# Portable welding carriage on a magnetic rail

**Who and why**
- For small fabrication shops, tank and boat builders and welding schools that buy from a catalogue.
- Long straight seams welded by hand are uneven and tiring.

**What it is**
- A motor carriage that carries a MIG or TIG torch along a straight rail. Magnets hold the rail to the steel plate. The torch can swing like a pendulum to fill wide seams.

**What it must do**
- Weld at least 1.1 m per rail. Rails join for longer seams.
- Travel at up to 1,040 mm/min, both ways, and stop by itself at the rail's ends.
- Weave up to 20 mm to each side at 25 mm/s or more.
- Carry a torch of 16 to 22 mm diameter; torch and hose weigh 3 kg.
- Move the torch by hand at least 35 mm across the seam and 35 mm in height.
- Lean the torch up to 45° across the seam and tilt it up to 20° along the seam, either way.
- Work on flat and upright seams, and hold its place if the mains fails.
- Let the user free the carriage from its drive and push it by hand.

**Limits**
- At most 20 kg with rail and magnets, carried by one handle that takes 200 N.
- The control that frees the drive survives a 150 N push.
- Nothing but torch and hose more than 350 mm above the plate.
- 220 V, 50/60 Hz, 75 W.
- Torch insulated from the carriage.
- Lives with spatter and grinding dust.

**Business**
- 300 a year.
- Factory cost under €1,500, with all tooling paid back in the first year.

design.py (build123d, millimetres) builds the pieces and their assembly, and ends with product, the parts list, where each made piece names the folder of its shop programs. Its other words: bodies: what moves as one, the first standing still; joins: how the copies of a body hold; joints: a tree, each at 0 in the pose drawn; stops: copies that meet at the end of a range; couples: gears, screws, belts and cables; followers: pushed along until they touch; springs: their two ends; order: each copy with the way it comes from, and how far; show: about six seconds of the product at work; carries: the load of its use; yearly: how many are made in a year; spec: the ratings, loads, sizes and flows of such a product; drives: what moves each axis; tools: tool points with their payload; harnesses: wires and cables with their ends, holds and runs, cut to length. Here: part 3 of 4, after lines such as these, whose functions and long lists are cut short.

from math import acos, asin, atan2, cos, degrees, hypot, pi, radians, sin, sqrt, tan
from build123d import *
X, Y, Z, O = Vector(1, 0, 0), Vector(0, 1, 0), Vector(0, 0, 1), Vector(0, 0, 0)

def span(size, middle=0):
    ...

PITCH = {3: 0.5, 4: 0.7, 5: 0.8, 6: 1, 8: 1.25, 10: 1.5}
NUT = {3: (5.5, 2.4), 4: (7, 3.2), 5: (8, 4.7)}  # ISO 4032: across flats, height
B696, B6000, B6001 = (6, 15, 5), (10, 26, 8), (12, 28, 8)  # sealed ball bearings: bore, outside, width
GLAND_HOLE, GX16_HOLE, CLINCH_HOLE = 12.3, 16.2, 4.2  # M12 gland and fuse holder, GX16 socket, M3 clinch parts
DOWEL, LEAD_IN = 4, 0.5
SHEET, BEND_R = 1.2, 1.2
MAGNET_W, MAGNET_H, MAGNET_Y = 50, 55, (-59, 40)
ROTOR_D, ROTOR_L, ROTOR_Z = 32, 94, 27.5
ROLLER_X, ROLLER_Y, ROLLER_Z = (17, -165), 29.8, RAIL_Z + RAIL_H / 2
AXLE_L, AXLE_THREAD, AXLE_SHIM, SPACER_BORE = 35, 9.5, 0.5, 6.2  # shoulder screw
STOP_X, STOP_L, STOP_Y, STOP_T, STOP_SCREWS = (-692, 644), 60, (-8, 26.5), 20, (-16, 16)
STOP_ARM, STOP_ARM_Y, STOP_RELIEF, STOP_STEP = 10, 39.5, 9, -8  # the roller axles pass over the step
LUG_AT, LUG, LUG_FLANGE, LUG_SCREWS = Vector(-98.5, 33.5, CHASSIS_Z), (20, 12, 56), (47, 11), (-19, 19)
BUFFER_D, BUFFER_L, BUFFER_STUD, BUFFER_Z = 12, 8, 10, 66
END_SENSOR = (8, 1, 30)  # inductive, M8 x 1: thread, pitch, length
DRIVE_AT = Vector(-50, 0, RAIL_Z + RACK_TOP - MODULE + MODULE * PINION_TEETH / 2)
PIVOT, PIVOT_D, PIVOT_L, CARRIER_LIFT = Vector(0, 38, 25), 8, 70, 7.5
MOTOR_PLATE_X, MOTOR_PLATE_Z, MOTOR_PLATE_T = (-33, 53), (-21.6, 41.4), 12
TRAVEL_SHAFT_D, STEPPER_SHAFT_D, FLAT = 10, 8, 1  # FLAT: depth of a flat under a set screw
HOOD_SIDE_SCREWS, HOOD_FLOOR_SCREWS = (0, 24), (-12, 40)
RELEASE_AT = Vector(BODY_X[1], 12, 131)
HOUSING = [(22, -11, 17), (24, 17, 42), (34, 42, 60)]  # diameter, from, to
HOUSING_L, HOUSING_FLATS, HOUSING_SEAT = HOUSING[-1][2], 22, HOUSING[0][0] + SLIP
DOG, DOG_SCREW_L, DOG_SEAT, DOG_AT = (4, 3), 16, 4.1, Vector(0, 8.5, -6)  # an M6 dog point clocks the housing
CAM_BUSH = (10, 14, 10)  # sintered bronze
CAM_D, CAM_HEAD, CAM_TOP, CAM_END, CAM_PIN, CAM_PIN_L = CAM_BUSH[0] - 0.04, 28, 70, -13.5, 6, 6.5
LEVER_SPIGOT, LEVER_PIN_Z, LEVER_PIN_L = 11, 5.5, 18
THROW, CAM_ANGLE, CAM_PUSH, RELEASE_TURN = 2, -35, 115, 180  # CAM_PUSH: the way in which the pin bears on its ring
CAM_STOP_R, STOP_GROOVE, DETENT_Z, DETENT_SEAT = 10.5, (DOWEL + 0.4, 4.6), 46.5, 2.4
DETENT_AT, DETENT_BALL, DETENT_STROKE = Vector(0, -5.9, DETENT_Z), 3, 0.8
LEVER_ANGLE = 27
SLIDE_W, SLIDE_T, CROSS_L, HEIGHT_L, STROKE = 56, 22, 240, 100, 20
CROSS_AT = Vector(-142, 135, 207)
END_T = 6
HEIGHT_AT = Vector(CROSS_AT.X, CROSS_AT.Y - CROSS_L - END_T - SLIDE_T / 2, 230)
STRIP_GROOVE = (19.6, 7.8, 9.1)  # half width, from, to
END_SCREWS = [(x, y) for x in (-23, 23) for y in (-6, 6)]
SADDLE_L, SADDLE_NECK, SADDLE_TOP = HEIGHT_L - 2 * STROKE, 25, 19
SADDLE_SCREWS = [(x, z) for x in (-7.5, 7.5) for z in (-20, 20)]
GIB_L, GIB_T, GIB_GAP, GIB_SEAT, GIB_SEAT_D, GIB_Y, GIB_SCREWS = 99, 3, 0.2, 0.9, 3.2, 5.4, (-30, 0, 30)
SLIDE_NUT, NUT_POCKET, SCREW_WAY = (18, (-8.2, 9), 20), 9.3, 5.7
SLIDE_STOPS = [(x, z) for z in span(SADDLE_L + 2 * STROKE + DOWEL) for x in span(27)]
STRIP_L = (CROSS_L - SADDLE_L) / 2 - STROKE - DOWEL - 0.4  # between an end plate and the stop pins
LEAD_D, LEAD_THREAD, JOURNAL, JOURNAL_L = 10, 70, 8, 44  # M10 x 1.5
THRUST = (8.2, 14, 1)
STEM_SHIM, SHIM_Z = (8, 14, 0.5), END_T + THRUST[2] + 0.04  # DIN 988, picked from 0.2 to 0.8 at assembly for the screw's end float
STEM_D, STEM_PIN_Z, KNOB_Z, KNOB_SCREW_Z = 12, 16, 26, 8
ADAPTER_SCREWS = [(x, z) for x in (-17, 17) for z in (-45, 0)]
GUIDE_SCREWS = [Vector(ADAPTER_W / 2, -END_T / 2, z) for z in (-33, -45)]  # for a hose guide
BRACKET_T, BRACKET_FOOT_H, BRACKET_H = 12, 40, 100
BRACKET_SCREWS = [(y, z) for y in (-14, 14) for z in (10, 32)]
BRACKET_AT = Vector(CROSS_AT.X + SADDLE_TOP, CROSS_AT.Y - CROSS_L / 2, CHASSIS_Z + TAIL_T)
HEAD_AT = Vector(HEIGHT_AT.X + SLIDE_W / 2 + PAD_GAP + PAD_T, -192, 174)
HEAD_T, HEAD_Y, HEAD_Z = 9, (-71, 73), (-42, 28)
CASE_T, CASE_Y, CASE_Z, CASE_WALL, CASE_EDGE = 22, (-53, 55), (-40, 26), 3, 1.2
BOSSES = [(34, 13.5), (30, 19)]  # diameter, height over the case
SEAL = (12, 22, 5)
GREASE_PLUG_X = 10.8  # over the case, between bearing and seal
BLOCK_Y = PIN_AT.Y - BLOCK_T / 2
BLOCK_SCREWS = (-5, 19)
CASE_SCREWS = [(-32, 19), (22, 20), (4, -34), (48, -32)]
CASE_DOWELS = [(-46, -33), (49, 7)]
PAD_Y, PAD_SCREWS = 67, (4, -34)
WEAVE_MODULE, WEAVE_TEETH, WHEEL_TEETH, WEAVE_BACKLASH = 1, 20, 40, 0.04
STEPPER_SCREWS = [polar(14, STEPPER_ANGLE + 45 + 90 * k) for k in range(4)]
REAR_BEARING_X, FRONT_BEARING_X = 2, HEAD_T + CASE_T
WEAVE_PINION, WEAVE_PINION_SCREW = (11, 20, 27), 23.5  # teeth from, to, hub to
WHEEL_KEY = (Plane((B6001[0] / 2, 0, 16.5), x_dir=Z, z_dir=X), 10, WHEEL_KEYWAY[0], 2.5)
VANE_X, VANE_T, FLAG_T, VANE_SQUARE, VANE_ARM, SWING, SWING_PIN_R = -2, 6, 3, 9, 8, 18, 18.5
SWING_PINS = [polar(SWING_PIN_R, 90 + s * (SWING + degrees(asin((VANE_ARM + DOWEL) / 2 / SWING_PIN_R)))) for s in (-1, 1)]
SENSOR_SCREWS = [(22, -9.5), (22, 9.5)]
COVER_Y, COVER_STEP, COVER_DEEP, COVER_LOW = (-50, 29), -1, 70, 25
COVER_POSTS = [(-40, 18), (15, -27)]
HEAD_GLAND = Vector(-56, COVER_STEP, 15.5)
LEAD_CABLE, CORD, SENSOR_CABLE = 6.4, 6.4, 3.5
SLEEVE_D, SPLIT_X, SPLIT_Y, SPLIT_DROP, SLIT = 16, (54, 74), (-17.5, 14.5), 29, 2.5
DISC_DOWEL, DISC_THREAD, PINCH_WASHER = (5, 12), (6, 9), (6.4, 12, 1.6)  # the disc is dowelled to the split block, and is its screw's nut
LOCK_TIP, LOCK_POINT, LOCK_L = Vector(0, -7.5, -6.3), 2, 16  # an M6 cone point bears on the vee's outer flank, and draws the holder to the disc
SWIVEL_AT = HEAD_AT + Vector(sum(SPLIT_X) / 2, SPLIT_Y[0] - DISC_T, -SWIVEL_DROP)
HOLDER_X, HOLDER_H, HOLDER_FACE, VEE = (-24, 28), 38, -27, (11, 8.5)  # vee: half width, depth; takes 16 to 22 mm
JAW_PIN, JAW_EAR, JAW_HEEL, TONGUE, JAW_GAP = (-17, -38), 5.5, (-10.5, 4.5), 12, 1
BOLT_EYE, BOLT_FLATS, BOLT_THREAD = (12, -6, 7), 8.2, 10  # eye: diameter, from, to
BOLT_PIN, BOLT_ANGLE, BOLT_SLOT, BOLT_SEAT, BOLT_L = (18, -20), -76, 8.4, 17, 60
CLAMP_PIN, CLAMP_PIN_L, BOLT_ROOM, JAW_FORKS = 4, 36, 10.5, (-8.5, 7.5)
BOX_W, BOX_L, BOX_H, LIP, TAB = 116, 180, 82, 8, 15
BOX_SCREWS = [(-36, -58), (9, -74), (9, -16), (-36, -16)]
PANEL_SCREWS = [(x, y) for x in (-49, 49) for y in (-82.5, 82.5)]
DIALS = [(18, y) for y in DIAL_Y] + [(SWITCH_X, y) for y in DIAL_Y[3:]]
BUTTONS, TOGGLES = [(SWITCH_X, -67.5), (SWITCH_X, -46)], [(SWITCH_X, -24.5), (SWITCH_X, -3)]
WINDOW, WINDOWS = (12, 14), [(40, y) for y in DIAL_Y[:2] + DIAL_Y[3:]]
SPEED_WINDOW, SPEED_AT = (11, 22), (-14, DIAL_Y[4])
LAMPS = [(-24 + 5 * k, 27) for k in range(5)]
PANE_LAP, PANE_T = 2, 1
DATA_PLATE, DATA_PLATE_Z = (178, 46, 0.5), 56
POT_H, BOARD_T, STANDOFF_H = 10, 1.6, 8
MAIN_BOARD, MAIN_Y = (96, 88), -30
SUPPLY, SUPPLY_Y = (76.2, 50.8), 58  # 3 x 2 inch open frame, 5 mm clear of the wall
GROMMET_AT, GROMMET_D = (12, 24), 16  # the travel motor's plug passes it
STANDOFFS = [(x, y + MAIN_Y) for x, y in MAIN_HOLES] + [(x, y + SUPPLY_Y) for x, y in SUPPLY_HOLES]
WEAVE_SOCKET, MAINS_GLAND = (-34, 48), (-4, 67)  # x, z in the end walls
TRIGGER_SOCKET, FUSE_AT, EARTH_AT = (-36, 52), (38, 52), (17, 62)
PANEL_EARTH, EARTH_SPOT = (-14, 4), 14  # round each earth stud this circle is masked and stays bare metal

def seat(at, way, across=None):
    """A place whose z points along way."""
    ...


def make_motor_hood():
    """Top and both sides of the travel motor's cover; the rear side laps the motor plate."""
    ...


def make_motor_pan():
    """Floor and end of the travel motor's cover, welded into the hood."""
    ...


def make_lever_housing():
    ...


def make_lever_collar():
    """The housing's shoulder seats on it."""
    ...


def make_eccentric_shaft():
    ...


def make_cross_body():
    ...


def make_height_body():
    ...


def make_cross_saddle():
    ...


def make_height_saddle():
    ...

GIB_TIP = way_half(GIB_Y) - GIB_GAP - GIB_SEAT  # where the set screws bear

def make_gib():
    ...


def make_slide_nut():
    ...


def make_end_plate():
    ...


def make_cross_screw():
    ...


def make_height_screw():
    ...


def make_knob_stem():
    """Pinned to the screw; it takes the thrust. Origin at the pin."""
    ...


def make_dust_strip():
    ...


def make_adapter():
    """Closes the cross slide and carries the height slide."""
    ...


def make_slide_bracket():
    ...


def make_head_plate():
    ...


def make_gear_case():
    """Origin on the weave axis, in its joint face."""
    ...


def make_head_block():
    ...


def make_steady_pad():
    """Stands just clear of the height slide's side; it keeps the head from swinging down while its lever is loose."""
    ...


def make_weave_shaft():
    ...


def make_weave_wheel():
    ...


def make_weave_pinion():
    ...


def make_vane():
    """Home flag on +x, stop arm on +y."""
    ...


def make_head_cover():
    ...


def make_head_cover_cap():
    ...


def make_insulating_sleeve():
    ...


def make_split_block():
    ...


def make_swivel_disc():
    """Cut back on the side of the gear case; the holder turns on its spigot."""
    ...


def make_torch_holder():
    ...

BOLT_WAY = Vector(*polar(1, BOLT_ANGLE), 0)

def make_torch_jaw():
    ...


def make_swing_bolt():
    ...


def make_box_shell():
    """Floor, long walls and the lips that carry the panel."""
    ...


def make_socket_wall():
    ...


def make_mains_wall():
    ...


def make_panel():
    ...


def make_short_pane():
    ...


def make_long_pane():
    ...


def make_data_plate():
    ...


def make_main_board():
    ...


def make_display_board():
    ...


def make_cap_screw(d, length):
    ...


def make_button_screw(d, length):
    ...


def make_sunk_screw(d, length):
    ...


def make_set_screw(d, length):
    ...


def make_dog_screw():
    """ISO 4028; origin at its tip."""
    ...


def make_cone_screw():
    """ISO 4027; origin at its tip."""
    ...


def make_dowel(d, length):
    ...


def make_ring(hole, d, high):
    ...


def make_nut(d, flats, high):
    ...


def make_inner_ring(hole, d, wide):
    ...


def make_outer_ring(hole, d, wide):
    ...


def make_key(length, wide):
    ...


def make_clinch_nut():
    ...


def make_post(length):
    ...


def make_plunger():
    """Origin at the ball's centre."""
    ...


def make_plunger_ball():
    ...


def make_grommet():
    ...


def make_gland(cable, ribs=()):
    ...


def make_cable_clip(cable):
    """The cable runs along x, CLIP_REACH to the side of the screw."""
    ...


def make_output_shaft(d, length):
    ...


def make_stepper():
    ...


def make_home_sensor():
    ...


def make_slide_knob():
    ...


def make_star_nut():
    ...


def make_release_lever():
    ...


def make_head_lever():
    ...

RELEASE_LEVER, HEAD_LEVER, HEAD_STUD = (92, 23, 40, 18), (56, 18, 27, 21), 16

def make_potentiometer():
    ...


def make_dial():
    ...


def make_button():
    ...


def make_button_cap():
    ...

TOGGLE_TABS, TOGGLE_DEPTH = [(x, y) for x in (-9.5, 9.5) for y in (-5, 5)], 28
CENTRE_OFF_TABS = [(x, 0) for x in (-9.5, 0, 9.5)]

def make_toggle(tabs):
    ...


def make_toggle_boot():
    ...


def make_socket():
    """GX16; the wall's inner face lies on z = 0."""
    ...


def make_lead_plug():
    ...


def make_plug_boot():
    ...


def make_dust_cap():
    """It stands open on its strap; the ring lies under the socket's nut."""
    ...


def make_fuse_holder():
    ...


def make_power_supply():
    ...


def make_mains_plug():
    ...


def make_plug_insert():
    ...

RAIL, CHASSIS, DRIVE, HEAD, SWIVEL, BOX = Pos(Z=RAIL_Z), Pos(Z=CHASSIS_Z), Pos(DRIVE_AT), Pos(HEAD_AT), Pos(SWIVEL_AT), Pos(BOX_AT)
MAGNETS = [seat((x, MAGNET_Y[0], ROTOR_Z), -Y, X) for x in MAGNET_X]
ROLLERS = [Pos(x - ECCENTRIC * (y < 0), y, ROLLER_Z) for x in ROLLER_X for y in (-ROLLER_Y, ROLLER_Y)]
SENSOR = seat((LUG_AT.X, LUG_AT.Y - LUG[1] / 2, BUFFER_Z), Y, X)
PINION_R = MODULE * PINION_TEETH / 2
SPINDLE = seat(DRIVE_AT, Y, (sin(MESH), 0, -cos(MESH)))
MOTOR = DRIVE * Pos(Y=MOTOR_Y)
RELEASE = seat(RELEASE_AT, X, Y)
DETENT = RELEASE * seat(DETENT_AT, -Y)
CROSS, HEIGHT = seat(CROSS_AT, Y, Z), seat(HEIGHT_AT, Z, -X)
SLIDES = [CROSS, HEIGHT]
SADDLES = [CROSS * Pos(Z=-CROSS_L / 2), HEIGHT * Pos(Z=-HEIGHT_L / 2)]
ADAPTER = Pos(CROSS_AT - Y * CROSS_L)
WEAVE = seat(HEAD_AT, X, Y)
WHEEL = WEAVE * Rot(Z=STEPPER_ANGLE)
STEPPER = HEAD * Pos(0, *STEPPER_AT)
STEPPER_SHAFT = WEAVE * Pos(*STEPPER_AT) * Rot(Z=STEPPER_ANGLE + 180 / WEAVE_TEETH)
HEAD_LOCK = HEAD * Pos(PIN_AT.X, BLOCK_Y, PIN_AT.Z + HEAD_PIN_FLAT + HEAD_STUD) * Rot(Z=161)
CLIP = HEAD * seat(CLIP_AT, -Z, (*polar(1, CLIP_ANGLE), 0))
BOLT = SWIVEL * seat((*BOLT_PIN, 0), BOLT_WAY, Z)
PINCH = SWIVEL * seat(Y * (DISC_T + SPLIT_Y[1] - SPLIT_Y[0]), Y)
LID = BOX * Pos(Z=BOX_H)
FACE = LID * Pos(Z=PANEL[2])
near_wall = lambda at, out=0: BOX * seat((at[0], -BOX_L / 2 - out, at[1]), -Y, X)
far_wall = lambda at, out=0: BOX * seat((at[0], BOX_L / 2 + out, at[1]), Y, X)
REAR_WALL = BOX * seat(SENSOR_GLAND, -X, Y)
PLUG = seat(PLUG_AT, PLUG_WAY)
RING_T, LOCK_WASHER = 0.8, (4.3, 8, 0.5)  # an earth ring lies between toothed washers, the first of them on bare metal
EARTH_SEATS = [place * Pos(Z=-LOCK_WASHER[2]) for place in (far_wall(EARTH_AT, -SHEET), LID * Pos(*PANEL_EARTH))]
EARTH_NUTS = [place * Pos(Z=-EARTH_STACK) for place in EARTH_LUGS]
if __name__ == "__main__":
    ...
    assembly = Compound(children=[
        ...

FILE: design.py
        MOTOR * make_motor_hood(),  # Motor hood-1
        MOTOR * make_motor_pan(),  # Motor pan-1
        *[MOTOR * seat((MOTOR_PLATE_X[0] - SHEET, -MOTOR_PLATE_T / 2, z), -X) * make_button_screw(4, 8) for z in HOOD_SIDE_SCREWS],  # Hood screw
        *[MOTOR * seat((x, -MOTOR_PLATE_T / 2, MOTOR_PLATE_Z[0] - SHEET), -Z) * make_button_screw(4, 8) for x in HOOD_FLOOR_SCREWS],  # Hood screw

        RELEASE * make_lever_housing(),  # Lever housing-1
        RELEASE * make_lever_collar(),  # Lever collar-1
        RELEASE * seat(DOG_AT, Y) * make_dog_screw(),  # Housing screw-1
        *[RELEASE * Pos(Z=z) * make_ring(*CAM_BUSH) for z in (HOUSING[0][1], HOUSING_L - CAM_BUSH[2])],  # Lever bush
        RELEASE * make_eccentric_shaft(),  # Eccentric shaft-1
        RELEASE * Pos(CAM_STOP_R, 0, CAM_TOP - 14.2) * make_dowel(DOWEL, 14),  # Lever stop-1
        DETENT * make_plunger(),  # Detent-1
        DETENT * make_plunger_ball(),  # Detent ball-1
        RELEASE * Pos(Z=CAM_TOP) * Rot(Z=LEVER_ANGLE) * make_release_lever(),  # Release lever-1
        RELEASE * Pos(Z=CAM_TOP + RELEASE_LEVER[2]) * make_button_screw(5, 8),  # Lever cap screw-1
        RELEASE * seat((0, -LEVER_PIN_L / 2, CAM_TOP + LEVER_PIN_Z), Y) * make_dowel(DOWEL, LEVER_PIN_L),  # Lever pin-1

        Pos(BRACKET_AT) * make_slide_bracket(),  # Slide bracket-1
        *[seat(BRACKET_AT + Vector(0, y, z), -X) * make_cap_screw(5, 30) for y, z in BRACKET_SCREWS],  # Bracket screw
        SADDLES[0] * make_cross_saddle(),  # Cross saddle-1
        *[SADDLES[0] * seat((x, SADDLE_TOP + BRACKET_T, z), Y) * make_cap_screw(5, 20) for x, z in SADDLE_SCREWS],  # Saddle screw
        CROSS * make_cross_body(),  # Cross body-1
        CROSS * make_cross_screw(),  # Cross screw-1
        *[SADDLES[0] * seat((x, -SLIDE_T / 2, z), Y) * make_dowel(DOWEL, 20) for x, z in SLIDE_STOPS],  # Slide stop
        *[SADDLES[0] * seat((0, STRIP_GROOVE[1], z), Y, X) * make_dust_strip() for z in span(CROSS_L - STRIP_L - 0.2)],  # Dust strip
        ADAPTER * make_adapter(),  # Adapter-1
        *[ADAPTER * seat((x, 0, z), Y) * make_cap_screw(5, 12) for x, z in ADAPTER_SCREWS],  # Adapter screw
        *[ADAPTER * seat(at, X) * make_button_screw(3, 6) for at in GUIDE_SCREWS],  # Guide screw
        HEIGHT * make_height_body(),  # Height body-1
        HEIGHT * make_height_screw(),  # Height screw-1
        SADDLES[1] * make_height_saddle(),  # Height saddle-1
        *[place * make_slide_nut() for place in SADDLES],  # Slide nut
        *[place * Rot(Y=turn) * make_gib() for place, turn in zip(SADDLES, (180, 0))],  # Gib
        *[place * seat((s * (GIB_TIP + 16), GIB_Y, z), s * X) * make_set_screw(3, 16) for place, s in zip(SADDLES, (-1, 1)) for z in GIB_SCREWS],  # Gib screw
        *[place * seat((s * SLIDE_W / 2, GIB_Y, z), s * X) * make_nut(3, *NUT[3]) for place, s in zip(SADDLES, (-1, 1)) for z in GIB_SCREWS],  # Gib nut
        *[place * make_end_plate() for place in (CROSS, HEIGHT, HEIGHT * seat(Z * -HEIGHT_L, -Z, X))],  # End plate
        *[place * Pos(x, y, END_T) * make_sunk_screw(4, 16) for place in SLIDES for x, y in END_SCREWS],  # End screw
        *[place * seat((x, y, -length - END_T), -Z) * make_sunk_screw(4, 16) for place, length in zip(SLIDES, (CROSS_L, HEIGHT_L)) for x, y in END_SCREWS],  # End screw
        *[place * Pos(Z=z) * make_ring(*THRUST) for place in SLIDES for z in (0, END_T)],  # Thrust washer
        *[place * Pos(Z=SHIM_Z) * make_ring(*STEM_SHIM) for place in SLIDES],  # Stem shim
        *[place * Pos(Z=STEM_PIN_Z) * make_knob_stem() for place in SLIDES],  # Knob stem
        *[place * seat((-STEM_D / 2, 0, STEM_PIN_Z), X) * make_dowel(3, 12) for place in SLIDES],  # Stem pin
        *[place * Pos(Z=KNOB_Z) * make_slide_knob() for place in SLIDES],  # Slide knob
        *[place * seat((JOURNAL / 2 - FLAT + 10, 0, KNOB_Z + KNOB_SCREW_Z), X) * make_set_screw(5, 10) for place in SLIDES],  # Knob screw

        HEAD * make_head_plate(),  # Head plate-1
        HEAD * Pos(Y=BLOCK_Y) * make_head_block(),  # Head block-1
        *[HEAD * seat((HEAD_T, BLOCK_Y, z), X) * make_sunk_screw(6, 20) for z in BLOCK_SCREWS],  # Block screw
        HEAD_LOCK * make_head_lever(),  # Head lever-1
        HEAD_LOCK * Pos(Z=HEAD_LEVER[2]) * make_button_screw(5, 8),  # Lever cap screw-2
        HEAD * Pos(Y=PAD_Y) * make_steady_pad(),  # Steady pad-1
        *[HEAD * seat((HEAD_T, PAD_Y, z), X) * make_button_screw(3, 12) for z in PAD_SCREWS],  # Pad screw
        HEAD * Pos(HEAD_T) * make_gear_case(),  # Gear case-1
        HEAD * seat((FRONT_BEARING_X + GREASE_PLUG_X, BOSSES[0][0] / 2 + 2, 0), Y) * make_set_screw(3, 8),  # Grease plug-1
        *[HEAD * seat((0, y, z), -X) * make_sunk_screw(4, 16) for y, z in CASE_SCREWS],  # Case screw
        *[HEAD * seat((0.5, y, z), X) * make_dowel(DOWEL, 16) for y, z in CASE_DOWELS],  # Case dowel
        *[HEAD * seat((-7.2, y, z), X) * make_dowel(DOWEL, 16) for y, z in SWING_PINS],  # Weave stop
        STEPPER * make_stepper(),  # Weave motor-1
        STEPPER_SHAFT * make_output_shaft(STEPPER_SHAFT_D, 26.5),  # Weave motor shaft-1
        *[STEPPER * seat((HEAD_T, y, z), X) * make_sunk_screw(3, 16) for y, z in STEPPER_SCREWS],  # Stepper screw
        STEPPER_SHAFT * make_weave_pinion(),  # Weave pinion-1
        STEPPER_SHAFT * seat((STEPPER_SHAFT_D / 2 - FLAT + 5, 0, WEAVE_PINION_SCREW), X) * make_set_screw(4, 5),  # Weave pinion screw-1
        WHEEL * make_weave_shaft(),  # Weave shaft-1
        WHEEL * make_weave_wheel(),  # Weave wheel-1
        WHEEL * Location(WHEEL_KEY[0]) * Pos(Z=-WHEEL_KEY[3]) * make_key(*WHEEL_KEY[1:3]),  # Wheel key-1
        *[WEAVE * Pos(Z=x) * make_inner_ring(*B6001) for x in (REAR_BEARING_X, FRONT_BEARING_X)],  # Weave bearing inner
        *[WEAVE * Pos(Z=x) * make_outer_ring(*B6001) for x in (REAR_BEARING_X, FRONT_BEARING_X)],  # Weave bearing outer
        WEAVE * Pos(Z=FRONT_BEARING_X + BOSSES[-1][1] - SEAL[2] - LEAD_IN) * make_ring(*SEAL),  # Shaft seal-1
        WEAVE * Pos(Z=VANE_X - VANE_T) * make_vane(),  # Vane-1
        HEAD * seat(X * (VANE_X - VANE_T), -X) * make_ring(4.3, 15, 1),  # Vane washer-1
        HEAD * seat(X * (VANE_X - VANE_T - 1), -X) * make_button_screw(4, 8),  # Vane screw-1
        HEAD * make_home_sensor(),  # Home sensor-1
        *[HEAD * seat((-3, y, z), -X) * make_cap_screw(3, 8) for y, z in SENSOR_SCREWS],  # Sensor screw
        HEAD * seat((0, *COVER_POSTS[0]), -X) * make_post(COVER_DEEP),  # Long post-1
        HEAD * seat((0, *COVER_POSTS[1]), -X) * make_post(COVER_LOW),  # Short post-1
        HEAD * make_head_cover(),  # Head cover-1
        *[HEAD * Pos(Z=z) * make_head_cover_cap() for z in (CASE_Z[0], CASE_Z[1] - SHEET)],  # Head cover cap
        *[HEAD * seat((-deep - SHEET, *at), -X) * make_button_screw(4, 8) for at, deep in zip(COVER_POSTS, (COVER_DEEP, COVER_LOW))],  # Cover screw
        HEAD * seat(HEAD_GLAND, Y, X) * make_gland(LEAD_CABLE, (11, 13, 15)),  # Head gland-1
        HEAD * seat(HEAD_GLAND - Y * SHEET, -Y, X) * make_nut(12, 15, 2.8),  # Gland nut-1
        CLIP * make_cable_clip(LEAD_CABLE),  # Cable clip-1
        CLIP * Pos(Z=2) * make_button_screw(4, 8),  # Clip screw-1

        WEAVE * make_insulating_sleeve(),  # Insulating sleeve-1
        HEAD * Pos(sum(SPLIT_X) / 2) * make_split_block(),  # Split block-1
        SWIVEL * seat(O, -Y, X) * make_swivel_disc(),  # Swivel disc-1
        SWIVEL * seat((DISC_DOWEL[0], 0.4, DISC_DOWEL[1]), Y) * make_dowel(DOWEL, 10),  # Disc dowel-1
        PINCH * make_ring(*PINCH_WASHER),  # Swivel washer-1
        PINCH * Pos(Z=PINCH_WASHER[2]) * make_cap_screw(6, 40),  # Swivel screw-1
        SWIVEL * make_torch_holder(),  # Torch holder-1
        SWIVEL * seat(LOCK_TIP, -Z) * make_cone_screw(),  # Holder screw-1
        SWIVEL * make_torch_jaw(),  # Torch jaw-1
        *[SWIVEL * Pos(*at, -CLAMP_PIN_L / 2) * make_dowel(CLAMP_PIN, CLAMP_PIN_L) for at in (JAW_PIN, BOLT_PIN)],  # Clamp pin
        BOLT * Rot(Z=90) * make_swing_bolt(),  # Swing bolt-1
        BOLT * Pos(Z=BOLT_SEAT) * make_star_nut(),  # Star nut-1

        BOX * make_box_shell(),  # Box shell-1
        BOX * Pos(Y=-BOX_L / 2) * make_socket_wall(),  # Socket wall-1
        BOX * Pos(Y=BOX_L / 2 - SHEET) * make_mains_wall(),  # Mains wall-1
        *[BOX * Pos(x, y, SHEET) * make_button_screw(4, 8) for x, y in BOX_SCREWS],  # Box screw
        *[BOX * Pos(x, y) * make_ring(3, CLINCH_HOLE, STANDOFF_H) for x, y in STANDOFFS],  # Standoff
        *[LID * seat((x, y, -SHEET), -Z) * make_clinch_nut() for x, y in PANEL_SCREWS],  # Clinch nut
        BOX * seat((BOX_W / 2, 0, DATA_PLATE_Z), X, Y) * make_data_plate(),  # Data plate-1
        BOX * Pos(0, MAIN_Y, STANDOFF_H) * make_main_board(),  # Main board-1
        BOX * Pos(0, SUPPLY_Y, STANDOFF_H) * Rot(Z=180) * make_power_supply(),  # Power supply-1
        *[BOX * Pos(x, y, STANDOFF_H + BOARD_T) * make_cap_screw(3, 6) for x, y in STANDOFFS],  # Board screw
        BOX * Pos(*GROMMET_AT) * make_grommet(),  # Grommet-1
        near_wall(WEAVE_SOCKET, -SHEET) * make_socket(),  # Weave socket-1
        far_wall(TRIGGER_SOCKET, -SHEET) * make_socket(),  # Trigger socket-1
        *[place * make_nut(16, 19, 2.5) for place in (near_wall(WEAVE_SOCKET), far_wall(TRIGGER_SOCKET, 1.2))],  # Socket nut
        near_wall(WEAVE_SOCKET, -SHEET) * make_lead_plug(),  # Lead plug-1
        near_wall(WEAVE_SOCKET, -SHEET) * make_plug_boot(),  # Plug boot-1
        Pos(far_wall(TRIGGER_SOCKET).position) * make_dust_cap(),  # Dust cap-1
        far_wall(MAINS_GLAND) * make_gland(CORD),  # Mains gland-1
        far_wall(MAINS_GLAND, -SHEET - 2.8) * make_nut(12, 15, 2.8),  # Gland nut-2
        REAR_WALL * make_gland(SENSOR_CABLE),  # Sensor gland-1
        REAR_WALL * Pos(Z=-SHEET - 2.8) * make_nut(12, 15, 2.8),  # Gland nut-3
        far_wall(FUSE_AT) * make_fuse_holder(),  # Fuse holder-1
        far_wall(FUSE_AT, -SHEET - 2.5) * make_nut(12, 15, 2.5),  # Fuse nut-1
        *[place * Rot(X=180) * make_ring(0, 4, 12) for place in (far_wall(EARTH_AT), FACE * Pos(*PANEL_EARTH))],  # Earth stud
        *[place * Rot(X=180) * make_nut(4, *NUT[4]) for place in EARTH_NUTS],  # Earth nut
        *[place * make_ring(*LOCK_WASHER) for place in EARTH_NUTS + EARTH_SEATS],  # Lock washer
        PLUG * make_mains_plug(),  # Mains plug-1
        PLUG * make_plug_insert(),  # Plug insert-1
        PLUG * seat(O, -Z) * make_button_screw(3, 10),  # Plug screw-1

        LID * make_panel(),  # Panel-1
        *[FACE * Pos(x, y) * make_button_screw(3, 6) for x, y in PANEL_SCREWS],  # Panel screw
        *[LID * Pos(x, y, -PANE_T) * make_short_pane() for x, y in WINDOWS],  # Short pane
        *[LID * Pos(*at, -PANE_T) * Rot(Z=turn) * make_long_pane() for at, turn in ((SPEED_AT, 0), (LAMPS[2], 90))],  # Long pane
        LID * Pos(Z=-POT_H - BOARD_T) * make_display_board(),  # Display board-1
        *[LID * Pos(x, y) * make_potentiometer() for x, y in DIALS],  # Potentiometer
        *[FACE * Pos(x, y) * make_nut(7, 10, 2) for x, y in DIALS],  # Potentiometer nut
        *[FACE * Pos(x, y, 2.3) * make_dial() for x, y in DIALS],  # Dial
        FACE * Pos(*BUTTONS[0]) * make_button(),  # Stop button-1
        FACE * Pos(*BUTTONS[0]) * make_button_cap(),  # Stop cap-1
        FACE * Pos(*BUTTONS[1]) * make_button(),  # Start button-1
        FACE * Pos(*BUTTONS[1]) * make_button_cap(),  # Start cap-1
        *[LID * Pos(x, y, -2.5) * make_nut(12, 15, 2.5) for x, y in BUTTONS],  # Switch nut
        LID * Pos(*TOGGLES[0]) * make_toggle(CENTRE_OFF_TABS),  # Direction switch-1
        LID * Pos(*TOGGLES[1]) * make_toggle(TOGGLE_TABS),  # Mains switch-1
        *[FACE * Pos(x, y) * make_nut(12, 15, 2.5) for x, y in TOGGLES],  # Switch nut
        FACE * Pos(*TOGGLES[0], 2.5) * make_toggle_boot(),  # Grey boot-1
        FACE * Pos(*TOGGLES[1], 2.5) * make_toggle_boot(),  # Blue boot-1
    ])

# ---------------------------------------------------------------- parts list

def made(material, finish, names):
    return {name: {"folder": name.lower().replace(" ", "_"), "material": material, "finish": finish} for name in names.split(", ")}


def standard(size, names, finish="zinc steel"):
    return {name: {"bought": size, "finish": finish} for name in names.split(", ")}


def unit(size, material, finish, grams, *threads):
    return {"bought": size, "material": material, "finish": finish, "grams": grams, "threads": list(threads)}


def hardened_pin(d, length):
    return unit(f"hardened dowel pin {d} m6 x {length}, steel, ISO 8734", "hardened steel, 60 HRC", "ground steel", round(0.00617 * d * d * length, 2))


def male(d, pitch, start, end):
    return {"male": True, "d": d, "pitch": pitch, "from": [0, 0, start], "to": [0, 0, end]}


def female(d, pitch, at, way):
    return {"male": False, "d": d, "pitch": pitch, "from": list(Vector(at)), "to": list(Vector(at) + way)}


def cap_thread(length, hub, high, rise):
    return female(5, 0.8, Z * high, Z * -10)


ALU, RED_BROWN = "anodised aluminium", "#6e2016 paint"
MAGNET = "switchable magnetic base 50 x 55 x 100, M8, 1000 N"
GEAR_MOTOR = "DC gear motor 24 V 20 W, 60 mm gearbox 250:1, 12 rpm, 5.5 N m, with spring brake and encoder"
GEARED_STEPPER = "NEMA 17 stepper motor 0.16 N m 1 A with planetary gearbox 27:1 and spring brake 24 V 0.14 N m"
PLUNGER = "ball plunger M5 x 12, slot, steel, strong spring, 19 to 30 N"
PIECES = {
    **made("aluminium 6063-T6", ALU, "Rail, Cross body"),
    **made("aluminium 6061-T6", ALU, "Shoe, Chassis, Side plate, Front upright, Rear upright, Grip, Carrier, Motor plate, Bearing sleeve, "
           "Rail stop, Stop lug, Lever housing, Slide bracket, Adapter, Height body, End plate, Head plate, Head block, Gear case, Torch holder, Torch jaw"),
    **made("aluminium 7075-T6", ALU, "Split block"),
    **made("aluminium 6061-T6", "dark grey anodised aluminium", "Cross saddle, Height saddle"),
    **made("aluminium 5052-H32", ALU, "Panel"),
    **made("aluminium 5052-H32", "#f1e4e0 paint", "Data plate"),
    **made("aluminium 5052-H32", "black anodised aluminium", "Dust strip"),
    **made("steel C45", "zinc steel", "Rack"),
    **made("steel C45", "blackened steel", "Pinion, Pinion shaft, Weave pinion"),
    **made("stainless steel 420", "stainless steel", "Roller, Eccentric shaft"),  # the shaft from tempered bar
    **made("stainless steel 303", "stainless steel", "Weave shaft, Roller spacer, Plain bush, Eccentric bush"),
    **made("alloy steel 42CrMo4", "blackened steel", "Cam ring"),  # as sold, 30 HRC
    **made("spring steel", "blackened steel", "Mesh spring"),
    **made("free-cutting steel 11SMnPb30", "blackened steel", "Cross screw, Height screw, Lever collar"),
    **made("free-cutting steel 11SMnPb30", "zinc steel", "Knob stem, Swivel disc, Swing bolt"),
    **made("mild steel S235", "zinc steel", "Joining key, Vane"),
    **made("structural steel S355", "blackened steel", "Roller yoke"),
    **made("steel DC01", RED_BROWN, "Motor hood, Motor pan, Head cover, Head cover cap, Box shell, Socket wall, Mains wall"),
    **made("brass C360", "brass", "Slide nut, Gib, Steady pad"),
    **made("phosphor bronze", "bronze", "Weave wheel"),
    **made("phenolic laminate", "#c98f78 plastic", "Insulating sleeve"),
    **made("acrylic", "#d8301c clear plastic", "Short pane, Long pane"),
    **made("FR4", "green", "Main board"),
    **made("FR4", "red", "Display board"),
    **made("FR4", "#cfc98e plastic", "Spacer"),
    **standard("ISO4762 M3x6", "Board screw"),
    **standard("ISO4762 M3x8", "Sensor screw", "blackened steel"),
    **standard("ISO4762 M4x10", "Rack screw", "blackened steel"),
    **standard("ISO4762 M4x50", "Gearhead screw"),
    **standard("ISO4762 M5x12", "Adapter screw"),
    **standard("ISO4762 M5x16", "Shoe screw, Side screw"),
    **standard("ISO4762 M5x20", "Saddle screw, Lug screw"),
    **standard("ISO4762 M5x30", "Bracket screw"),
    **standard("ISO4762 M6x40", "Swivel screw", "blackened steel"),
    **standard("ISO7380 M3x6", "Panel screw, Guide screw"),
    **standard("ISO7380 M3x10", "Plug screw"),
    **standard("ISO7380 M4x8", "Hood screw, Vane screw, Cover screw, Clip screw, Box screw"),
    **standard("ISO7380 M3x12", "Pad screw"),
    **standard("ISO7380 M4x16", "Tenon screw"),
    **standard("ISO7380 M5x8", "Lever cap screw"),
    **standard("ISO7380 M5x20", "Upright screw"),
    **standard("ISO7380 M6x25", "Grip screw"),
    **standard("ISO10642 M3x16", "Stepper screw"),
    **standard("ISO10642 M4x16", "End screw, Case screw", "blackened steel"),
    **standard("ISO10642 M5x12", "Stop screw"),
    **standard("ISO10642 M5x20", "Carrier screw, Yoke screw"),
    **standard("ISO10642 M6x20", "Block screw"),
    **standard("ISO10642 M8x16", "Magnet screw"),
    **standard("ISO4026 M3x8", "Grease plug", "blackened steel"),
    **standard("ISO4026 M3x16", "Gib screw"),
    **standard("ISO4026 M4x5", "Weave pinion screw"),
    **standard("ISO4026 M4x10", "Sleeve screw"),
    **standard("ISO4026 M5x6", "Key screw, Coupling screw"),
    **standard("ISO4026 M5x10", "Knob screw", "blackened steel"),
    **standard("ISO2338 4x16", "Case dowel", "steel"),
    **standard("ISO4032 M3", "Gib nut"),
    **standard("ISO4032 M4", "Earth nut"),
    **standard("ISO7040 M5", "Roller nut"),
    **standard("ISO4035 M8x1", "Sensor nut"),
    **standard("ISO7089 M5", "Roller washer"),
    **standard("ISO7089 M6", "Swivel washer", "blackened steel"),
    **standard("CLINCH M3", "Clinch nut"),
    **standard("STANDOFF M3x8", "Standoff"),
    **standard("STUD M4x12", "Earth stud"),
    **standard("BEARING 696", "Roller bearing inner, Roller bearing outer", "steel"),
    **standard("BEARING 6000", "Pinion bearing inner, Pinion bearing outer", "steel"),
    **standard("BEARING 6001", "Weave bearing inner, Weave bearing outer", "steel"),
    **{name: hardened_pin(*size) for name, size in (
        ("Stem pin", (3, 12)), ("Disc dowel", (4, 10)), ("Lever stop", (4, 14)), ("Weave stop", (4, 16)), ("Lever pin", (DOWEL, LEVER_PIN_L)),
        ("Slide stop", (4, 20)), ("Clamp pin", (CLAMP_PIN, CLAMP_PIN_L)))},
    "Housing screw": unit("socket set screw with dog point M6 x 16, ISO 4028", "steel 45H", "blackened steel", 2.6, male(6, 1, DOG[1], DOG_SCREW_L)),
    "Holder screw": unit("socket set screw with cone point M6 x 16, ISO 4027", "steel 45H", "blackened steel", 2.7, male(6, 1, 2, LOCK_L)),
    "Buffer": unit("rubber stop buffer 12 x 8, 70 Shore A, stud M4 x 10", "rubber NBR", "black rubber", 3, male(4, 0.7, 0, -BUFFER_STUD)),
    "End sensor": unit("inductive proximity switch M8 x 30, 2 mm on all metals, 24 V, NPN normally closed, with cable", "brass", "nickel", 9, male(*END_SENSOR[:2], 0, END_SENSOR[2])),
    "Carrier pivot": unit("hardened dowel pin 8 m6 x 70 with M5 pulling thread, steel, ISO 8735", "hardened steel, 60 HRC", "ground steel", 26),
    "T-nut": unit("T-slot nut for profile, slot 5, M5", "mild steel", "zinc steel", 3, female(5, 0.8, O, Z * 3.7)),
    "Magnet yoke": unit(MAGNET, "iron", "black paint", 1400, female(8, 1.25, (0, MAGNET_H - ROTOR_Z, MAGNET_Y[0]), Y * -10)),
    "Magnet rotor": unit(MAGNET, "ferrite", "dark grey", 340),
    "Magnet knob": unit(MAGNET, "zinc", "grey zinc", 40),
    "Magnet face": unit(MAGNET, "aluminium", "#3aa7e0 paint", 6),
    "Magnet stop": unit(MAGNET, "steel", "steel", 0.65),
    "Roller axle": unit("ground shoulder screw, shoulder 6 x 35, M5", "steel", "blackened steel", 11, male(5, 0.8, AXLE_L, AXLE_L + AXLE_THREAD)),
    "Axle shim": unit("bearing shim 6 x 8.5 x 0.5", "steel", "steel", 0.1),
    "Arm washer": unit("thick washer 6.4 x 14 x 2.5", "steel", "zinc steel", 2.4),
    "Pinion key": unit("parallel key DIN6885 A 3 x 3 x 16", "steel C45", "steel", 1),
    "Wheel key": unit("parallel key DIN6885 A 4 x 4 x 10", "steel C45", "steel", 1.2),
    "Circlip": unit("shaft circlip DIN 471 10 x 1, groove 9.6 x 1.1", "spring steel", "blackened steel", 0.4),
    "Travel motor": unit(GEAR_MOTOR, "steel and aluminium", "grey paint", 1300),
    "Travel motor shaft": unit(GEAR_MOTOR, "steel C45", "steel", 18),
    "Lever bush": unit("sintered bronze bush 10 x 14 x 10", "sintered bronze", "bronze", 5),
    "Detent": unit(PLUNGER, "mild steel", "blackened steel", 1.3, male(5, 0.8, -0.6, 11.4)),
    "Detent ball": unit(PLUNGER, "hardened steel", "steel", 0.1),
    "Release lever": unit("adjustable hand lever 92 mm, plain bore 10, reamed 4 across", "zinc", "black paint", 135, cap_thread(*RELEASE_LEVER)),
    "Head lever": unit("adjustable clamping lever M8 x 16, lever 63 mm", "zinc", "black paint", 70, male(8, 1.25, 0, -HEAD_STUD), cap_thread(*HEAD_LEVER)),
    "Thrust washer": unit("bronze thrust washer 8 x 14 x 1", "phosphor bronze", "bronze", 0.9),
    "Stem shim": unit("shim washer DIN 988 8 x 14 x 0.5", "steel", "steel", 0.4),
    "Slide knob": unit("lobed hand knob 50 on a brass hub, bore 8, tapped M5 across", "bakelite", "black plastic", 42, female(5, 0.8, (4, 0, KNOB_SCREW_Z), X * 9)),
    "Weave motor": unit(GEARED_STEPPER, "steel and aluminium", "black paint", 440, *[female(3, 0.5, (0, y, z), X * -8) for y, z in STEPPER_SCREWS]),
    "Weave motor shaft": unit(GEARED_STEPPER, "steel C45", "steel", 18),
    "Shaft seal": unit("shaft seal 12 x 22 x 5", "rubber NBR", "black rubber", 3),
    "Vane washer": unit("large washer 4.3 x 15 x 1", "mild steel", "zinc steel", 1.3),
    "Home sensor": unit("slotted photo sensor 5 V, 5 mm gap, with JST PH socket", "PBT", "black plastic", 4),
    "Long post": unit("hexagon standoff M4 x 70, male and female", "brass", "nickel", 23, male(4, 0.7, 0, -7), female(4, 0.7, Z * COVER_DEEP, Z * -9)),
    "Short post": unit("hexagon standoff M4 x 25, male and female", "brass", "nickel", 8, male(4, 0.7, 0, -7), female(4, 0.7, Z * COVER_LOW, Z * -9)),
    "Head gland": unit("ribbed cable gland M12 x 1.5, cable 3 to 6.5 mm", "PA6", "black plastic", 4, male(12, 1.5, 0, -6)),
    "Sensor gland": unit("cable gland M12 x 1.5, cable 2 to 5 mm", "PA6", "black plastic", 4, male(12, 1.5, 0, -6)),
    "Mains gland": unit("brass cable gland M12 x 1.5, cable 3 to 6.5 mm", "brass", "nickel", 15, male(12, 1.5, 0, -6)),
    "Gland nut": unit("gland locknut M12 x 1.5", "brass", "nickel", 1.5, female(12, 1.5, O, Z * 2.8)),
    "Cable clip": unit("nylon P-clip for 6.4 mm cable", "PA6", "black plastic", 0.6),
    "Sensor clip": unit("nylon P-clip for 3.5 mm cable", "PA6", "black plastic", 0.4),
    "Lead clip": unit("self-adhesive nylon cable clip for 4 to 5 mm", "PA6", "black plastic", 0.3),
    "Star nut": unit("star knob 42, M8 bush tapped through", "PA6-GF30", "black plastic", 24, female(8, 1.25, O, Z * 19)),
    "Power supply": unit("open frame power supply 85-264 V to 24 V, 2.7 A, 65 W", "FR4", "dark green plastic", 100),
    "Grommet": unit("rubber grommet for a 16 mm hole, 16 x 12", "rubber", "black rubber", 1.2),
    "Weave socket": unit("GX16-10 panel socket with solder cups, rear flange, 125 V 3 A", "zinc", "nickel", 12, male(16, 1, 0, 11.5)),
    "Trigger socket": unit("GX16-2 panel socket with solder cups, rear flange, 125 V 7 A", "zinc", "nickel", 12, male(16, 1, 0, 11.5)),
    "Socket nut": unit("panel nut M16 x 1", "brass", "nickel", 2, female(16, 1, O, Z * 2.5)),
    "Lead plug": unit("GX aviation plug GX16-10 with rubber boot, 3 A", "zinc", "nickel", 20, female(16, 1, Z * 5, Z * 6.5)),
    "Plug boot": unit("GX aviation plug GX16-10 with rubber boot, 3 A", "rubber", "black rubber", 6),
    "Dust cap": unit("GX16 rubber dust cap on a strap", "rubber", "black rubber", 4),
    "Fuse holder": unit("panel fuse holder 5 x 20, 250 V, 4.8 mm tabs, with fuse T2 A", "bakelite", "black plastic", 7, male(12, 1, 0, -10)),
    "Lock washer": unit("toothed lock washer DIN 6798 A 4.3", "spring steel", "zinc steel", 0.14),
    "Fuse nut": unit("fuse holder nut M12 x 1", "PA6", "black plastic", 0.4, female(12, 1, O, Z * 2.5)),
    "Switch nut": unit("panel nut M12 x 1", "brass", "nickel", 1.5, female(12, 1, O, Z * 2.5)),
    "Mains plug": unit("rewirable three-pin mains plug 10 A 250 V", "PVC", "#7fd0ee plastic", 55, female(3, 0.5, Z * 3, Z * 9)),
    "Plug insert": unit("rewirable three-pin mains plug 10 A 250 V", "PC", "white plastic", 20),
    "Potentiometer": unit("PCB potentiometer 9 mm, 10k linear, M7 bush, splined shaft", "zinc steel", "zinc steel", 4.5, male(7, 0.75, 0, 5)),
    "Potentiometer nut": unit("panel nut M7 x 0.75", "brass", "nickel", 0.7, female(7, 0.75, O, Z * 2)),
    "Dial": unit("push-on control knob 13 x 20 for a 6 mm splined shaft", "ABS", "#d4d4d6 plastic", 2),
    "Stop button": unit("sealed push button 12 mm, red, normally closed, 1 A", "PA6", "black plastic", 4, male(12, 1, 0, -10)),
    "Stop cap": unit("sealed push button 12 mm, red, normally closed, 1 A", "PA6", "#f0452c plastic", 1),
    "Start button": unit("sealed push button 12 mm, blue, normally open, 1 A", "PA6", "black plastic", 4, male(12, 1, 0, -10)),
    "Start cap": unit("sealed push button 12 mm, blue, normally open, 1 A", "PA6", "#1596d2 plastic", 1),
    "Direction switch": unit("centre-off toggle switch with solder tabs, M12 bush, 250 V 10 A", "bakelite", "black plastic", 28, male(12, 1, 0, 9)),
    "Mains switch": unit("two-pole mains toggle switch with 4.8 mm tabs, M12 bush, 250 V 10 A", "bakelite", "black plastic", 30, male(12, 1, 0, 9)),
    "Grey boot": unit("toggle boot M12 x 1, grey", "silicone", "#606266 rubber", 2, female(12, 1, O, Z * 5)),
    "Blue boot": unit("toggle boot M12 x 1, blue", "silicone", "#19a8ee rubber", 2, female(12, 1, O, Z * 5)),
}
PIECES["Circlip"]["flexible"] = True
PIECES["Stop lug"]["threads"] = [female(*END_SENSOR[:2], SENSOR.position - LUG_AT, Y * LUG[1])]
PIECES["Swing bolt"]["threads"] = [male(8, 1.25, BOLT_THREAD, BOLT_L)]
PIECES["Slide nut"]["threads"] = [female(LEAD_D, 1.5, Z * -SLIDE_NUT[2] / 2, Z * SLIDE_NUT[2])]
PIECES["Cross screw"]["threads"] = [male(LEAD_D, 1.5, *span(LEAD_THREAD, -CROSS_L / 2))]
PIECES["Height screw"]["threads"] = [male(LEAD_D, 1.5, *span(LEAD_THREAD, -HEIGHT_L / 2))]


def copies(text):
    """Names of copies: "Grip, Roller 2, Side screw 1-4"."""
    names = []
    for item in text.split(", "):
        name, _, numbers = item.rpartition(" ") if item[-1].isdigit() else (item, "", "1")
        first, _, last = numbers.partition("-")
        names += [item] if item[0] == "@" else [f"{name}-{k}" for k in range(int(first), int(last or first) + 1)]
    return names


# ---------------------------------------------------------------- motion

BODIES = {
    "rail": copies("Rail, Rack"),
    **{f"magnet switch {k}": copies(f"Magnet rotor {k}, Magnet knob {k}") for k in (1, 2)},
    "carriage": copies(
        "Chassis, Side plate, Side screw 1-4, Front upright, Rear upright, Upright screw 1-4, Grip, Grip screw 1-2, Roller yoke 1-2, Yoke screw 1-4, "
        "Roller bearing inner 1-8, Roller spacer 1-4, Roller axle 1-4, Axle shim 1-8, Eccentric bush 1-2, Plain bush 1-2, Roller washer 1-4, Roller nut 1-4, "
        "Arm washer 1-4, Stop lug, Lug screw 1-2, End sensor, Sensor nut, Sensor clip, Clip screw 2, Sensor gland, Gland nut 3, Mesh spring 1-2, Housing screw, "
        "Carrier pivot, Lever housing, Lever collar, Lever bush 1-2, Detent, Slide bracket, Bracket screw 1-4, Cross saddle, Saddle screw 1-4, Slide nut 1, "
        "Box shell, Socket wall, Mains wall, Box screw 1-4, Standoff 1-8, Clinch nut 1-4, Data plate, Main board, Power supply, Board screw 1-8, Grommet, "
        "Weave socket, Trigger socket, Socket nut 1-2, Lead plug, Plug boot, Dust cap, Mains gland, Gland nut 2, Fuse holder, Fuse nut, Earth stud 1-2, "
        "Earth nut 1-3, Lock washer 1-5, Panel, Panel screw 1-4, Short pane 1-4, Long pane 1-2, Display board, Potentiometer 1-7, Potentiometer nut 1-7, Dial 1-7, "
        "Stop button, Stop cap, Start button, Start cap, Switch nut 1-4, Direction switch, Mains switch, Grey boot, Blue boot"),
    **{f"roller {k}": copies(f"Roller {k}, Roller bearing outer {2 * k - 1}-{2 * k}") for k in (1, 2, 3, 4)},
    "carrier": copies("Carrier, Motor plate, Carrier screw 1-4, Pinion bearing outer 1-2, Bearing sleeve, Travel motor, Gearhead screw 1-4, "
                      "Cam ring, Sleeve screw, Lead clip, Motor hood, Motor pan, Hood screw 1-4"),
    "pinion": copies("Pinion, Pinion shaft, Pinion key, Pinion bearing inner 1-2, Circlip 1, Coupling screw 1-2, Travel motor shaft"),
    "lever": copies("Eccentric shaft, Circlip 2, Lever stop, Release lever, Lever cap screw 1, Lever pin"),
    "detent ball": copies("Detent ball"),
    "cross slide": copies("Cross body, Slide stop 1-4, Dust strip 1-2, Adapter, Adapter screw 1-4, Height body, Gib 1-2, Gib screw 1-6, Gib nut 1-6, End plate 1-3, "
                          "End screw 1-16, Thrust washer 1-4, Guide screw 1-2"),
    "cross knob": copies("Cross screw, Stem shim 1, Knob stem 1, Stem pin 1, Slide knob 1, Knob screw 1"),
    "height knob": copies("Height screw, Stem shim 2, Knob stem 2, Stem pin 2, Slide knob 2, Knob screw 2"),
    "head": copies(
        "Height saddle, Slide nut 2, Head plate, Head block, Block screw 1-2, Head lever, Lever cap screw 2, Steady pad, Pad screw 1-2, Gear case, Grease plug, "
        "Case screw 1-4, Case dowel 1-2, Weave stop 1-2, Weave motor, Stepper screw 1-4, Weave bearing outer 1-2, Shaft seal, Home sensor, "
        "Sensor screw 1-2, Long post, Short post, Head cover, Head cover cap 1-2, Cover screw 1-2, Head gland, Gland nut 1, Cable clip, Clip screw"),
    "weave rotor": copies("Weave motor shaft, Weave pinion, Weave pinion screw"),
    "weave shaft": copies("Weave shaft, Weave wheel, Wheel key, Weave bearing inner 1-2, Vane, Vane washer, Vane screw, Insulating sleeve"),
    "split block": copies("Split block, Swivel disc, Disc dowel, Swivel washer, Swivel screw"),  # its screw is slackened to set the work angle
    "holder": copies("Torch holder, Holder screw, Clamp pin 1-2"),  # its screw is slackened to set the travel angle
    "jaw": copies("Torch jaw"),
    "swing bolt": copies("Swing bolt"),
    "star nut": copies("Star nut"),
}


def joint(name, kind, on, moves, at, axis, limits=None, **more):
    return {"name": name, "type": kind, "on": on, "moves": moves, "at": list(at), "axis": list(axis), **({"range": list(limits)} if limits else {}), **more}


STOP_REACH = STOP_ARM / 2 + BUFFER_L + LUG[0] / 2  # between the middles of stop and lug; the sensor trips 7 mm before
TRAVEL = (STOP_X[0] + STOP_REACH - LUG_AT.X, STOP_X[1] - STOP_REACH - LUG_AT.X)
KNOB_TURN = 360 * STROKE / PITCH[LEAD_D]
JAW_OPEN = degrees(asin((HOLDER_FACE - JAW_PIN[1]) / hypot(*JAW_HEEL)) - atan2(JAW_HEEL[1], -JAW_HEEL[0]))
NUT_LOOSE, NUT_OFF = (360 * way / PITCH[8] for way in (30, BOLT_L - BOLT_SEAT + 2))
JOINTS = [
    joint("travel", "slide", "rail", "carriage", Z * ROLLER_Z, X, TRAVEL),
    joint("release", "hinge", "carriage", "lever", RELEASE_AT, X, (0, RELEASE_TURN), holds_by=copies("Detent ball, Eccentric shaft")),
    joint("detent", "slide", "carriage", "detent ball", DETENT.position, -Z, (0, DETENT_STROKE)),
    joint("carrier", "hinge", "carriage", "carrier", DRIVE_AT + PIVOT, X, (-CARRIER_LIFT, 0)),
    joint("pinion", "hinge", "carrier", "pinion", DRIVE_AT, Y),
    joint("cross", "slide", "carriage", "cross slide", SADDLES[0].position, Y, span(2 * STROKE)),
    joint("height", "slide", "cross slide", "head", SADDLES[1].position, Z, span(2 * STROKE)),
    joint("weave", "hinge", "head", "weave shaft", HEAD_AT, X, span(2 * SWING)),
    joint("work angle", "hinge", "weave shaft", "split block", HEAD_AT + X * sum(SPLIT_X) / 2, X, span(360), holds_by=copies("Split block, Insulating sleeve")),
    joint("travel angle", "hinge", "split block", "holder", SWIVEL_AT, Y, (-130, 130), holds_by=copies("Holder screw, Swivel disc")),
    joint("cross knob", "hinge", "cross slide", "cross knob", CROSS_AT, Y, span(2 * KNOB_TURN)),
    joint("height knob", "hinge", "cross slide", "height knob", HEIGHT_AT, Z, span(2 * KNOB_TURN)),
    joint("weave rotor", "hinge", "head", "weave rotor", STEPPER.position, X),
    *[joint(f"roller {k}", "hinge", "carriage", f"roller {k}", place.position, Z) for k, place in enumerate(ROLLERS, 1)],
    *[joint(f"magnet switch {k}", "hinge", "rail", f"magnet switch {k}", place.position, -Y, (0, 90)) for k, place in enumerate(MAGNETS, 1)],
    joint("swing bolt", "hinge", "holder", "swing bolt", BOLT.position, Z, (-28, 115), after={"star nut": NUT_LOOSE}),
    joint("star nut", "screw", "swing bolt", "star nut", BOLT.position, BOLT_WAY, (0, NUT_OFF), pitch=PITCH[8], comes_out=True),
    joint("jaw", "hinge", "holder", "jaw", SWIVEL_AT + Vector(*JAW_PIN), -Z, (0, JAW_OPEN), after={"star nut": NUT_LOOSE}),
]
STOPS = [{"joint": name, "at": at, "between": copies(pair)} for name, at, pair in (
    ("travel", TRAVEL[0], "Stop lug, Buffer 1"), ("travel", TRAVEL[1], "Stop lug, Buffer 2"),
    ("cross", STROKE, "Cross saddle, Slide stop 2"), ("cross", -STROKE, "Cross saddle, Slide stop 4"),
    ("height", STROKE, "Height saddle, End plate 2"), ("height", -STROKE, "Height saddle, End plate 3"),
    ("weave", -SWING, "Vane, Weave stop 1"), ("weave", SWING, "Vane, Weave stop 2"),
    ("release", 0, "Lever stop, Lever housing"), ("release", RELEASE_TURN, "Lever stop, Lever housing"),
    ("jaw", JAW_OPEN, "Torch jaw, Torch holder"))]
COUPLES = [
    {"follows": "pinion", "drive": "travel", "ratio": degrees(1 / PINION_R), "between": copies("Pinion, Rack")},
    {"follows": "weave rotor", "drive": "weave", "ratio": -WHEEL_TEETH / WEAVE_TEETH, "between": copies("Weave pinion, Weave wheel")},
    {"follows": "cross", "drive": "cross knob", "ratio": PITCH[LEAD_D] / 360, "between": copies("Slide nut 1, Cross screw")},
    {"follows": "height", "drive": "height knob", "ratio": -PITCH[LEAD_D] / 360, "between": copies("Slide nut 2, Height screw")},
    *[{"follows": f"roller {k}", "drive": "travel", "friction": True, "between": copies(f"Roller {k}, Rail")} for k in (1, 2, 3, 4)],
]

SHOW = [
    {"move": {"cross knob": -0.6 * KNOB_TURN, "height knob": 0.8 * KNOB_TURN, "work angle": -12, "travel angle": 15}, "seconds": 1.5},
    *[{"move": {"travel": 40 * k, "weave": 10 if (k + 1) // 2 % 2 else -10}, "seconds": 0.35, "steady": True} for k in range(1, 11)],
    {"move": {"travel": 440, "weave": 0}, "seconds": 0.35, "steady": True},
    {"move": {"travel": 0, "cross knob": 0, "height knob": 0, "work angle": 0, "travel angle": 0}, "seconds": 1.8},
]


# ---------------------------------------------------------------- order of assembly

def put(names, way=None, travel=30):
    return {"put": copies(names), **({"from": list(way), "travel": travel} if way else {})}


def lead(names, *moves):
    return {"put": copies(names), "path": [list(move) for move in moves]}


def group(name, *steps):
    return {"group": name, "steps": list(steps)}


def bearing(name, k):
    return f"{name} bearing inner {k}, {name} bearing outer {k}"


def magnet_steps(k, end):
    inner, outer = (2 * k, 2 * k - 1) if end == -X else (2 * k - 1, 2 * k)
    return [put(f"T-nut {inner}", end, 230), put(f"T-nut {outer}", end, 230), put(f"Shoe {k}", -Z), put(f"Shoe screw {2 * k - 1}-{2 * k}", -Z),
            group(f"magnet {k}", put(f"Magnet yoke {k}, Magnet rotor {k}, Magnet knob {k}, Magnet face {k}, Magnet stop {k}"),
                  put(f"Spacer {k}", Z), put(f"Magnet screw {k}", Z, 40)),
            put(f"@magnet {k}", -Z), put(f"Tenon screw {4 * k - 3}-{4 * k - 2}", -X), put(f"Tenon screw {4 * k - 1}-{4 * k}", X)]


def stop_steps(k, end):
    inner, outer = (2 * k + 4, 2 * k + 3) if end == -X else (2 * k + 3, 2 * k + 4)
    return [put(f"T-nut {inner}", end, 140), put(f"T-nut {outer}", end, 140), put(f"Rail stop {k}", -Z), put(f"Stop screw {2 * k - 1}-{2 * k}", -Z),
            put(f"Buffer {k}", -end)]


def roller_steps(k):
    bush = f"{'Eccentric' if k % 2 else 'Plain'} bush {(k + 1) // 2}"
    return [group(f"roller {k}", put(f"Roller {k}"), put(bearing("Roller", 2 * k - 1), -Z), put(f"Roller spacer {k}", Z), put(bearing("Roller", 2 * k), Z),
                  put(f"Axle shim {k}", -Z), put(f"Roller axle {k}", -Z, 50), put(f"Axle shim {k + 4}", Z), put(f"Arm washer {k}", Z)),
            put(bush, Z), put(f"@roller {k}", -Z), put(f"Roller washer {k}", Z), put(f"Roller nut {k}", Z)]


def spindle_steps(k, screw, way, side):
    return [put(screw, way, 180), put(f"Thrust washer {2 * k - 1}", way, 50), put(f"End plate {k}", way, 50), put(f"End screw {4 * k - 3}-{4 * k}", way),
            put(f"Thrust washer {2 * k}", way, 50), put(f"Stem shim {k}", way, 50), put(f"Knob stem {k}", way, 50), put(f"Stem pin {k}", side),
            put(f"Slide knob {k}", way), put(f"Knob screw {k}", side)]


KEY_SIDE, WHEEL_SIDE, PINION_SIDE = (place.x_axis.direction for place in (SPINDLE, WHEEL, STEPPER_SHAFT))
DRIVE_STEPS = group(
    "drive", put("Carrier"), put("Cam ring", X), put(bearing("Pinion", 1), Y, 75), put("Motor plate", Y), put("Carrier screw 1-4", Y), put("Pinion", Z, 55),
    group("motor", put("Travel motor, Travel motor shaft"), put("Pinion shaft", -Y), put("Coupling screw 1-2", KEY_SIDE), put("Bearing sleeve", -Y, 85),
          put(bearing("Pinion", 2), -Y, 55), put("Pinion key", KEY_SIDE)),
    put("@motor", Y, 90), put("Gearhead screw 1-4", Y, 60), put("Circlip 1", -Y), put("Sleeve screw", X), put("Lead clip", X),
    group("motor cover", put("Motor hood"), put("Motor pan", -Z, 70)), put("@motor cover", Y, 150), put("Hood screw 1-2", -X), put("Hood screw 3-4", -Z))
RELEASE_STEPS = group(
    "release", put("Lever housing"), put("Lever bush 1", -X), put("Lever bush 2", X), put("Eccentric shaft", X, 90), put("Circlip 2", -X),
    put("Lever stop", X), put("Detent, Detent ball", -Z), put("Lever collar", -X, 45), put("Release lever", X), put("Lever pin", Z), put("Lever cap screw 1", X))
SLIDE_STEPS = group(
    "slides", put("Cross body"), put("Gib 1", Y, 180),
    group("cross saddle", put("Cross saddle"), put("Slide nut 1", -X)), put("@cross saddle", Y, 160),
    put("Gib screw 1-3", -Z), put("Gib nut 1-3", -Z), put("Slide stop 1-4", X), put("Dust strip 1", -Y, 75), put("Dust strip 2", Y, 75),
    *spindle_steps(1, "Cross screw", Y, Z), put("Adapter", -Y), put("End screw 9-12", -Y), put("Guide screw 1-2", X),
    group("height slide", put("Height body"), put("End plate 3", -Z), put("End screw 13-16", -Z), put("Gib 2", Z, 110),
          group("height saddle", put("Height saddle"), put("Slide nut 2", Y)), put("@height saddle", Z, 90),
          put("Gib screw 4-6", -X), put("Gib nut 4-6", -X), *spindle_steps(2, "Height screw", Z, -X)),
    put("@height slide", -Y), put("Adapter screw 1-4", Y), put("Slide bracket", X), put("Saddle screw 1-4", X))
HEAD_STEPS = group(
    "oscillator", put("Head plate"), put("Case dowel 1-2", X), put("Weave stop 1-2", -X), put("Head block", -X), put("Block screw 1-2", X),
    put("Steady pad", -X), put("Pad screw 1-2", X), put("Weave motor, Weave motor shaft", -X), put("Stepper screw 1-4", X),
    put("Weave pinion", X), put("Weave pinion screw", PINION_SIDE), put(bearing("Weave", 1), X),
    group("weave shaft", put("Weave shaft"), put("Wheel key", WHEEL_SIDE), put("Weave wheel", -X, 40)), put("@weave shaft", X, 40),
    group("gear case", put("Gear case"), put(bearing("Weave", 2), -X, 40), put("Shaft seal", X), put("Grease plug", Y)),
    put("@gear case", X, 70), put("Case screw 1-4", -X),
    lead("Vane", X * -12, Z * 60), lead("Vane washer", X * -12, Z * 60), put("Vane screw", -X), lead("Home sensor", Z * 14, X * -60),
    put("Sensor screw 1-2", -X), put("Long post, Short post", -X),
    group("head cover", put("Head cover"), put("Head cover cap 1", -Z), put("Head cover cap 2", Z), put("Head gland", Y), put("Gland nut 1", -Y, 10)),
    put("@head cover", -X, 80), put("Cover screw 1-2", -X), put("Cable clip", -Z), put("Clip screw", -Z))
CLAMP_STEPS = group(
    "torch clamp", put("Torch holder"), put("Torch jaw", -Y), put("Swing bolt", X), put("Clamp pin 1-2", Z, 40), put("Star nut", BOLT_WAY, 50),
    group("swivel", put("Split block"), put("Insulating sleeve", X), put("Disc dowel", -Y), put("Swivel disc", -Y), put("Swivel washer", Y), put("Swivel screw", Y, 50)),
    put("@swivel", Y), put("Holder screw", -Z))
